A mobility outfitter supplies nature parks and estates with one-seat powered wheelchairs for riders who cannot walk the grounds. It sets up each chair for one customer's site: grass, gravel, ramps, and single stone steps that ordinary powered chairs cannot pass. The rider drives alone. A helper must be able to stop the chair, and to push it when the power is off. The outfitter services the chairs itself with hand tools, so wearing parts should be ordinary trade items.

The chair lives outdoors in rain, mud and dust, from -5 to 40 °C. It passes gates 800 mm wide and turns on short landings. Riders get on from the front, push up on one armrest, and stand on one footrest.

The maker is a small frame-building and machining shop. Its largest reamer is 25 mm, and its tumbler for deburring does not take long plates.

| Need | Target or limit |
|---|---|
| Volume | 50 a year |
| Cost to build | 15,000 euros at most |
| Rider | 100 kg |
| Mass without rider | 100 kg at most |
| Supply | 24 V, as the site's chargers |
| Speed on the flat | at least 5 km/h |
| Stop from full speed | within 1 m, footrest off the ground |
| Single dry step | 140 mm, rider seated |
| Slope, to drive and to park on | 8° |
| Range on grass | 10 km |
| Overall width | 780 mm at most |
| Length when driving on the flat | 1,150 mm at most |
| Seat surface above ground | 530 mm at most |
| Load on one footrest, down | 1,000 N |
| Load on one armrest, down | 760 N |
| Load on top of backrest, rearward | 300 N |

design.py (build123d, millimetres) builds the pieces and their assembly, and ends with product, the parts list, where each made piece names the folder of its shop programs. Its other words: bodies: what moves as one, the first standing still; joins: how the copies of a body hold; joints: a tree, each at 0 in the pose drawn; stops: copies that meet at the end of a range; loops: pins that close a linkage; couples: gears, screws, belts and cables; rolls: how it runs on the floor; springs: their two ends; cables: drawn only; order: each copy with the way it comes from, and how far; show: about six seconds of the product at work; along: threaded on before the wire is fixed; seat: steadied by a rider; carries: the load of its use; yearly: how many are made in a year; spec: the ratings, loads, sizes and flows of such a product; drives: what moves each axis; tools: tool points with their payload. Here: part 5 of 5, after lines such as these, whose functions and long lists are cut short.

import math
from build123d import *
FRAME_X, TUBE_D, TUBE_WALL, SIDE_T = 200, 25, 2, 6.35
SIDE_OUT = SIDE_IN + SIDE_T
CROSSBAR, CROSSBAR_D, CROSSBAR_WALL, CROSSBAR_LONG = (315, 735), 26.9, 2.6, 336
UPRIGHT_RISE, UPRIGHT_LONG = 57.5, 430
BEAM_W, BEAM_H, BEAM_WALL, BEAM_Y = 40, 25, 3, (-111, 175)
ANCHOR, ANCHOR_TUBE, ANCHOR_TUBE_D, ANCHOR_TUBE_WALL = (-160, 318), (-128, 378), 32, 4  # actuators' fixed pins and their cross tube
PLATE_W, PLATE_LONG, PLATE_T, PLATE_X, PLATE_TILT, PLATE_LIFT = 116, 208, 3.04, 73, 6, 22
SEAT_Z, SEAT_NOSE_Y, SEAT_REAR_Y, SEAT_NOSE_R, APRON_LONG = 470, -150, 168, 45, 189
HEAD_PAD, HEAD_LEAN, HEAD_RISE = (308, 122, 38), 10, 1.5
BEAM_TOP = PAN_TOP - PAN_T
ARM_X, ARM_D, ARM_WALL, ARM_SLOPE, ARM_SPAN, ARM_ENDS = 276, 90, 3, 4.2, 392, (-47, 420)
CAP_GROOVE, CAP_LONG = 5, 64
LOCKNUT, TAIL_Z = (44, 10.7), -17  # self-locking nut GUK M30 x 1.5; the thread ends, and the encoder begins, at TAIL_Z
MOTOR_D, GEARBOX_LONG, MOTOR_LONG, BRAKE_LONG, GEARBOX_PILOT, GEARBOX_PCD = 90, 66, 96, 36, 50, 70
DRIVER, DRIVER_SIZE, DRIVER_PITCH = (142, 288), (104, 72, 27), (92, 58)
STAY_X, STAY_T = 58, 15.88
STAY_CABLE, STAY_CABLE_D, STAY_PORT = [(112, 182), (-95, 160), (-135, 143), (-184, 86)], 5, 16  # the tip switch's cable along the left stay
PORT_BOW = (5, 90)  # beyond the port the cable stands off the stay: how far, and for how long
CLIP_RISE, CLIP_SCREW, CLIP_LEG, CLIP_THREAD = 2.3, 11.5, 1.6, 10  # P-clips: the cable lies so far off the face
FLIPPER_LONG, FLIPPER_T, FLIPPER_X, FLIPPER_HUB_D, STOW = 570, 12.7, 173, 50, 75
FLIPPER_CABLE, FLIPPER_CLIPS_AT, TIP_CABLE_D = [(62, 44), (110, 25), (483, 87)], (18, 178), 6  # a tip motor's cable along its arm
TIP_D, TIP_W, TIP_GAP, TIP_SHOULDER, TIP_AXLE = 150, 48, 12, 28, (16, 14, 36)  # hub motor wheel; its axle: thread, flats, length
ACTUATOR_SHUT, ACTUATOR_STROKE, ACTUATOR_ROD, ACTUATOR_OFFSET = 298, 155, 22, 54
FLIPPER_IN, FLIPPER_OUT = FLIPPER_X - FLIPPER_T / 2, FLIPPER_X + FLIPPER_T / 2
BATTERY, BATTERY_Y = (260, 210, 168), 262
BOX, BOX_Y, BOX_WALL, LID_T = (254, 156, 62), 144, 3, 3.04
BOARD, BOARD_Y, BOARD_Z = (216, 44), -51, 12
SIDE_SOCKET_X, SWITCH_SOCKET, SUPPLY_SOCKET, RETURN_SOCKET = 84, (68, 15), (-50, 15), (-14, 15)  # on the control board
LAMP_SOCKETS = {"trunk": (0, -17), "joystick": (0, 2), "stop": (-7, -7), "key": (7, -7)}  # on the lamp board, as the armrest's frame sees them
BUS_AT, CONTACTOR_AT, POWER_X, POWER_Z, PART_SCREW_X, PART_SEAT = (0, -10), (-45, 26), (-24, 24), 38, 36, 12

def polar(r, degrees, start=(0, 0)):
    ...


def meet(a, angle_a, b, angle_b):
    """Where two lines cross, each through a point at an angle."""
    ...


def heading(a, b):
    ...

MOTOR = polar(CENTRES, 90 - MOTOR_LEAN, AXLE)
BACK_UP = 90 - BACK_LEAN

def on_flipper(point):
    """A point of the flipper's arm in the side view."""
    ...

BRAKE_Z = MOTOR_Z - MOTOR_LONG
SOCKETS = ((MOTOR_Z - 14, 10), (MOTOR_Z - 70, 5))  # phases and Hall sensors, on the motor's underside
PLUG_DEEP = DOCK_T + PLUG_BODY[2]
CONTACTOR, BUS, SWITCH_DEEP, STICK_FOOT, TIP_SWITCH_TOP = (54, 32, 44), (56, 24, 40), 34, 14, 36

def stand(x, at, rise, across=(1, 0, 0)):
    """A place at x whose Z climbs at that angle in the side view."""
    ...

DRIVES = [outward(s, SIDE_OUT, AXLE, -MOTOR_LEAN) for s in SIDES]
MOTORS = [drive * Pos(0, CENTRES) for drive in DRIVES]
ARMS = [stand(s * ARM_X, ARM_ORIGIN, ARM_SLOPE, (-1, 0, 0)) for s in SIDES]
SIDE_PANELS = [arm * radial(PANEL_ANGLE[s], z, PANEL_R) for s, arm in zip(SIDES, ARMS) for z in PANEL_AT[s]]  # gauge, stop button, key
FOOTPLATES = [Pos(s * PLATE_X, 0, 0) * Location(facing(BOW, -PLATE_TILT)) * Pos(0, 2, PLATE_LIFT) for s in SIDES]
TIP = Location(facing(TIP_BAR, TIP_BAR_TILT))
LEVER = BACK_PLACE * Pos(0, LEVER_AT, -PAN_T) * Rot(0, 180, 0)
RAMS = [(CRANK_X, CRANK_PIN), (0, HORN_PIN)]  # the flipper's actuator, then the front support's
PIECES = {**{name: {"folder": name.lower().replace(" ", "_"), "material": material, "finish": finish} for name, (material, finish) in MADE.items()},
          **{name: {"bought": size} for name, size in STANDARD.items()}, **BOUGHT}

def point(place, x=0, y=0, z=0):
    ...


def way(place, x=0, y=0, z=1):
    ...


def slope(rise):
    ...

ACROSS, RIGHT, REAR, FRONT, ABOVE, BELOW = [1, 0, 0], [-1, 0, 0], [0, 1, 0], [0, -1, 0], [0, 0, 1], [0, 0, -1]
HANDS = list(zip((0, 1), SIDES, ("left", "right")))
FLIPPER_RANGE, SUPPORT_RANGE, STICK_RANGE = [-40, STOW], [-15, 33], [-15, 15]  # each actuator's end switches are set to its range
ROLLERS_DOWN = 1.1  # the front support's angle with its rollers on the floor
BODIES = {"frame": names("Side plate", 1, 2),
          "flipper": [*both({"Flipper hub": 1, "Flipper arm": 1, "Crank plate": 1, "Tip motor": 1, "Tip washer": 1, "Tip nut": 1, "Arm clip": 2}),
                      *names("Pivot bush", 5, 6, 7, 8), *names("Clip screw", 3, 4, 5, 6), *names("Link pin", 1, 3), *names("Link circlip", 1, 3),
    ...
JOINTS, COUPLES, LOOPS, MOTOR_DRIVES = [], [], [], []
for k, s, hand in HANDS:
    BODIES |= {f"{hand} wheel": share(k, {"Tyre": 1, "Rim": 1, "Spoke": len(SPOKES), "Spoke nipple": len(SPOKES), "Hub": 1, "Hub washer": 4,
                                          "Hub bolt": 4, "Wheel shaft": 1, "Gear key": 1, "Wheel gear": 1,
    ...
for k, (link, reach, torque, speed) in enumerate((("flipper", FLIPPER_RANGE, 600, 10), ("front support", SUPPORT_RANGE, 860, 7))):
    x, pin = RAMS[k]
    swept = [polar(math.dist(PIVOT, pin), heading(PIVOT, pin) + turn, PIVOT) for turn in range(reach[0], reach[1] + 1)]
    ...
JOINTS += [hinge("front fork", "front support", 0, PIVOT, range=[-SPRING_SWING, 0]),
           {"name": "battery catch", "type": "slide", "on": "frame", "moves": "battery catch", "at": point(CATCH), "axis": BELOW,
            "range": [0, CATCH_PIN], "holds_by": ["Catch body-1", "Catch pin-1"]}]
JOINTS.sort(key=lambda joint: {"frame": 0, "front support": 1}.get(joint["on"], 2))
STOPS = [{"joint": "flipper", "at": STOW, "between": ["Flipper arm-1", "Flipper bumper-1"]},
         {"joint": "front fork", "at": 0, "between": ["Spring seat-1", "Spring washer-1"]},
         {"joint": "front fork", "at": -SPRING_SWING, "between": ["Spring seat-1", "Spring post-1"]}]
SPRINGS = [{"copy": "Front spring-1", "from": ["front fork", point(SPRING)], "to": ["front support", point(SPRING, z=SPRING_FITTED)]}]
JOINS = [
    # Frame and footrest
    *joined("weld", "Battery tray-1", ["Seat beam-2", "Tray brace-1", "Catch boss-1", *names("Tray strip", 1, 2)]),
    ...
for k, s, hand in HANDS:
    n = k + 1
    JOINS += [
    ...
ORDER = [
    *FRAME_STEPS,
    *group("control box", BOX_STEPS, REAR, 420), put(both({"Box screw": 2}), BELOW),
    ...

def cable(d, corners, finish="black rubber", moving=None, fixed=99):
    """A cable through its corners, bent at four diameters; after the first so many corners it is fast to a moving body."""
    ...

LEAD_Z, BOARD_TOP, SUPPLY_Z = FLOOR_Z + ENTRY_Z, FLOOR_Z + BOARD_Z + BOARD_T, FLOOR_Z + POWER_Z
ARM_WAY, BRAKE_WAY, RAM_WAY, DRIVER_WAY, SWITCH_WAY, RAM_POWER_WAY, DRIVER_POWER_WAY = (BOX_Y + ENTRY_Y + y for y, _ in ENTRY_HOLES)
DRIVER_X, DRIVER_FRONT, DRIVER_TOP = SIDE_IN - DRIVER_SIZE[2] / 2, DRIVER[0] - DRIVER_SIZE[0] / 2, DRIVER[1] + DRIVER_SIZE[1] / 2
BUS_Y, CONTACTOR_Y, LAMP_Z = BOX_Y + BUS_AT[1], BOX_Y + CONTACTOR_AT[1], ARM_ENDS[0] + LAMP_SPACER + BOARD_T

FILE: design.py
def side_cables(k, s):
    """What runs from the control box to one side's armrest, drive and actuator."""
    at = lambda x, *rest: (s * x, *rest)
    leave = lambda y, x: [at(SIDE_SOCKET_X, y, BOARD_TOP), at(SIDE_SOCKET_X, y, LEAD_Z), at(x, y, LEAD_Z)]
    arm, lamp = lambda *p: point(ARMS[k], *p), lambda socket, *zs: [point(ARMS[k], *LAMP_SOCKETS[socket], z) for z in (*zs, LAMP_Z)]
    under = lambda z, depth: point(MOTORS[k], 0, -depth, z)
    ram = stand(RAMS[k][0], ANCHOR, heading(ANCHOR, RAMS[k][1]))
    ram_side, ram_body = (27, -27 - ACTUATOR_OFFSET)[k], ("flipper actuator", "front support actuator")[k]
    to_ram = lambda along: [at(178, *point(ram, z=along)[1:]), point(ram, ram_side, 0, along)]
    brake_run, yoke, tip_x = (50, 338), SIDE_OUT + BRAKE_Z - BRAKE_LONG - 2.5, FLIPPER_IN - CLIP_RISE - TIP_CABLE_D / 2
    axle = polar(TIP_SHOULDER / 2, heading((FLIPPER_LONG, 0), FLIPPER_CABLE[-1]), (FLIPPER_LONG, 0))
    (phases, phase_d), (halls, hall_d) = SOCKETS
    return [
        cable(5, [*leave(ARM_WAY, 156), at(156, *polar(-44, UPRIGHT_RISE, (ARM_WAY, LEAD_Z))),
                  at(FRAME_X, *polar(-UPRIGHT_LONG - 29, UPRIGHT_RISE, CROSSBAR)), at(FRAME_X, *CROSSBAR),
                  arm(-s * 27, 0, ARM_SPAN), arm(-s * 27, 0, 300), *lamp("trunk", 150)]),
        cable(3, [arm(0, STICK_FOOT, 0), *lamp("joystick", 0)]),
        cable(5, [*leave(BRAKE_WAY, 160), at(160, BRAKE_WAY, brake_run[1]), at(160, *brake_run), at(37, *brake_run),
                  at(37, *polar(43.5, heading(MOTOR, brake_run), MOTOR))]),
        cable(5, [*leave(RAM_WAY, 168), at(168, RAM_WAY, brake_run[1]), at(168, -30, brake_run[1]), *to_ram(62)], moving=ram_body, fixed=6),
        cable(8, [at(BUS[0] / 2, RAM_POWER_WAY, LEAD_Z), at(170, RAM_POWER_WAY, LEAD_Z), at(172, RAM_POWER_WAY, 322), at(172, 0, 324), *to_ram(44)],
              moving=ram_body, fixed=5),
        cable(5, [*leave(DRIVER_WAY, 160), at(DRIVER_X, DRIVER_WAY, DRIVER_TOP + 24), at(DRIVER_X, DRIVER_WAY, DRIVER_TOP)]),
        cable(11, [at(BUS[0] / 2, DRIVER_POWER_WAY, LEAD_Z), at(DRIVER_X, DRIVER_POWER_WAY, LEAD_Z), at(DRIVER_X, DRIVER_POWER_WAY, DRIVER_TOP)]),
        cable(phase_d, [under(phases, MOTOR_D / 2 - 4), under(phases, MOTOR_D / 2 + 40), at(DRIVER_X, 47, 302), at(DRIVER_X, DRIVER_FRONT, 302)]),
        cable(hall_d, [under(halls, MOTOR_D / 2 - 4), under(halls, MOTOR_D / 2 + 20), at(150, 40, 326), at(DRIVER_X, 64, 285),
                       at(DRIVER_X, DRIVER_FRONT, 285)]),
        cable(4.5, [point(DRIVES[k], 0, -46, TAIL_Z - 5), point(DRIVES[k], 0, -74, TAIL_Z - 5), at(DRIVER_X, 45, 230),
                    at(DRIVER_X, 62, 272), at(DRIVER_X, DRIVER_FRONT, 272)]),
        cable(TIP_CABLE_D, [at(DRIVER_X, 125, DRIVER_TOP - DRIVER_SIZE[1]), at(DRIVER_X, 125, 215), at(150, 125, 215), at(150, 125, 296),
                            *[at(tip_x, *on_flipper(corner)) for corner in (*FLIPPER_CABLE, axle)]], moving="flipper", fixed=4),
        cable(5, [point(LEVER, -s * 6, -20, 5.5), at(yoke, *meet(point(LEVER, z=5.5)[1:], BACK_UP, (0, BEAM_TOP - BEAM_H - 3.8), 0)),
                  at(yoke, 30, BEAM_TOP - BEAM_H - 3.8)])]


def to_board(socket, y):
    corner = (socket[0], BOX_Y + BOARD_Y + socket[1])
    return [(socket[0], y, BOARD_TOP + 17.5), (*corner, BOARD_TOP + 17.5), (*corner, BOARD_TOP)]


def panel_lead(k, panel, socket, clear=14, past=0):
    """From a part in the armrest's side to the lamp board; it may first run so far forward, past its neighbour."""
    bend = point(SIDE_PANELS[panel], z=-SWITCH_DEEP - clear)
    beside = [[c - past * w for c, w in zip(bend, way(ARMS[k]))]] if past else []
    return cable(3, [point(SIDE_PANELS[panel], z=-SWITCH_DEEP), bend, *beside, *[point(ARMS[k], *LAMP_SOCKETS[socket], z) for z in (25, LAMP_Z)]])


def from_board(s):
    """Out of the box by one side's spare way."""
    return [(s * SWITCH_SOCKET[0], BOX_Y + BOARD_Y + SWITCH_SOCKET[1], z) for z in (BOARD_TOP, LEAD_Z)] + [
        (s * x, SWITCH_WAY, LEAD_Z) for x in (100, 156)]


STAY_WAY, CAP_BUTTON = STAY_X - STAY_T / 2 - CLIP_RISE - STAY_CABLE_D / 2, ARM_ENDS[1] + CAP_GROOVE + CAP_LONG - SWITCH_DEEP

# Rails
#   battery 25.6 V, 120 A peak, cut off while it charges: docking plug -> 125 A fuse and contactor (red, 16 mm2); return from the bus block (black)
#   power bus 24 V behind the contactor: bus block -> each motor driver (2 x 6 mm2, 60 A breaker), each actuator (2 x 2.5 mm2, 25 A breaker)
#   each driver's 20 A outlet -> the tip motor of its side (2 x 1.5 mm2 and CAN)
#   the drivers draw 50 A at most; the 90 A that a motor takes at a step's edge flow only in its phases
#   control 24 V from the battery side of the contactor, through the 3 A breaker on its tap -> control board:
#     2.5 A resetting fuse -> brakes; 1.1 A resetting fuse -> key switch -> converter, lamps, gauge, tip switch and stop loop
#   5 V 1 A from the board's converter: joysticks and CAN; 3.3 V from its regulator: processor and pitch sensor
# Stop loop: key switch -> freewheel switch -> helper's button (left armrest) -> rider's button (right armrest) -> contactor coil
#   and the brakes' relay, so that their springs close when the contactor drops, and nothing drives while the release lever is set
# Loads and sensors
#   wheel motors: their drivers, by the phase cable; Hall sensors and wheel encoders: the same drivers, by their own cables
#   drivers, tip motors and actuators (driver, position sensor and end switches inside): CAN from the control board
#   brakes, 0.85 A each, contactor coil, 0.25 A, and lamps, 0.1 A: low-side switches on the control board
#   joysticks, stop buttons, key switch and gauge: plugged into the lamp board, which an eleven-core cable joins to the control board
#   tip switch: an input of the control board, by a cable along the left stay
#   release lever: a Bowden cable to each brake, and a two-core cable from its switch to the control board
CABLES = [
    cable(8, [(POWER_X[0], BATTERY_Y - PLUG_DEEP, SUPPLY_Z), (POWER_X[0], CONTACTOR_Y + CONTACTOR[1] / 2, SUPPLY_Z)], "#c0281e plastic"),
    cable(8, [(CONTACTOR_AT[0] + CONTACTOR[0] / 2, CONTACTOR_Y + 10, SUPPLY_Z), (POWER_X[1] - 9, CONTACTOR_Y + 10, SUPPLY_Z),
              (POWER_X[1] - 9, BUS_Y + BUS[1] / 2, SUPPLY_Z)], "#c0281e plastic"),
    cable(8, [(POWER_X[1], BATTERY_Y - PLUG_DEEP, SUPPLY_Z), (POWER_X[1], BUS_Y + BUS[1] / 2, SUPPLY_Z)]),
    cable(4, to_board(SUPPLY_SOCKET, CONTACTOR_Y - CONTACTOR[1] / 2)), cable(3, to_board(RETURN_SOCKET, BUS_Y - BUS[1] / 2)),
    *side_cables(0, 1), *side_cables(1, -1), panel_lead(0, 0, "key"), panel_lead(1, 1, "stop"), panel_lead(1, 2, "key", 20, 60),
    cable(3, [point(ARMS[0], *at) for at in ((0, 0, CAP_BUTTON), (0, 0, CAP_BUTTON - 13), (LAMP_SOCKETS["stop"][0], -18, ARM_SPAN + 20),
                                             (LAMP_SOCKETS["stop"][0], -18, 300), (*LAMP_SOCKETS["stop"], 150), (*LAMP_SOCKETS["stop"], LAMP_Z))]),
    cable(4, [*from_board(-1), (-156, SWITCH_WAY + 22, 412), (-156, 212, 412), *[point(LEVER, *at, 15) for at in ((156, -130), (0, -50), (0, -26))]]),
    cable(STAY_CABLE_D, [*from_board(1), (150, SWITCH_WAY, 290), (146, 80, 180), *[(x, *STAY_CABLE[0]) for x in (95, STAY_WAY - PORT_BOW[0])],
                         *[(STAY_WAY, *at) for at in (polar(PORT_BOW[1], heading(*STAY_CABLE[:2]), STAY_CABLE[0]), *STAY_CABLE[1:])],
                         *[point(TIP, x, 0, TIP_SWITCH_TOP - 6) for x in (STAY_WAY, 6)]], moving="front fork", fixed=6)]

SHOW = [{"light": True, "seconds": 0.3}, {"move": {"front support": ROLLERS_DOWN, "right joystick.tilt": 12}, "seconds": 0.2},
        {"move": {"roll": 500}, "seconds": 1.2},
        {"move": {"front support": SUPPORT_RANGE[0], "right joystick.tilt": 0, "left joystick.tilt": -12}, "seconds": 0.6},
        {"move": {"front support": ROLLERS_DOWN}, "seconds": 0.5}, {"move": {"flipper": STOW}, "seconds": 1.3},
        {"move": {"roll": 900, "right joystick.tilt": 12, "left joystick.tilt": 0}, "seconds": 1},
        {"move": {"flipper": 0, "right joystick.tilt": 0}, "seconds": 1.2}]

# A rider of 100 kg who pushes up from an armrest, stands on a footplate, or leans on the back pad
LOADS = [{"on": "Left arm housing-1", "newtons": 760, "way": BELOW, "at": point(ARMS[0], 0, ARM_D / 2, ARM_SPAN / 3)},
         {"on": "Footplate-1", "newtons": 1000, "way": BELOW, "at": point(FOOTPLATES[0], z=PLATE_T)},
         {"on": "Back pad-1", "newtons": 300, "way": slope(-HEAD_LEAN)}]

product = {
    "name": "Off-road step-climbing wheelchair",
    "yearly": 50,
    "pieces": PIECES,
    "bodies": BODIES,
    "joins": JOINS,
    "joints": JOINTS,
    "stops": STOPS,
    "springs": SPRINGS,
    "loops": LOOPS,
    "couples": COUPLES,
    "drives": MOTOR_DRIVES,
    "tools": [{"on": "Seat cushion-1", "at": [0, 80, SEAT_Z], "payload_kg": 100}],
    "rolls": {"along": FRONT, "wheels": [[f"{hand} {wheel}", f"{piece}-{k + 1}"] for wheel, piece in (("wheel", "Tyre"), ("tip wheel", "Tip wheel"))
                                         for k, _, hand in HANDS]},
    "cables": CABLES,
    "order": ORDER,
    "show": SHOW,
    "carries": [{"on": ["Seat cushion-1"], "newtons": 1000}],
    "seat": "Seat cushion-1",
    "spec": {"grams": 100000, "volts": 24, "loads": LOADS},
}
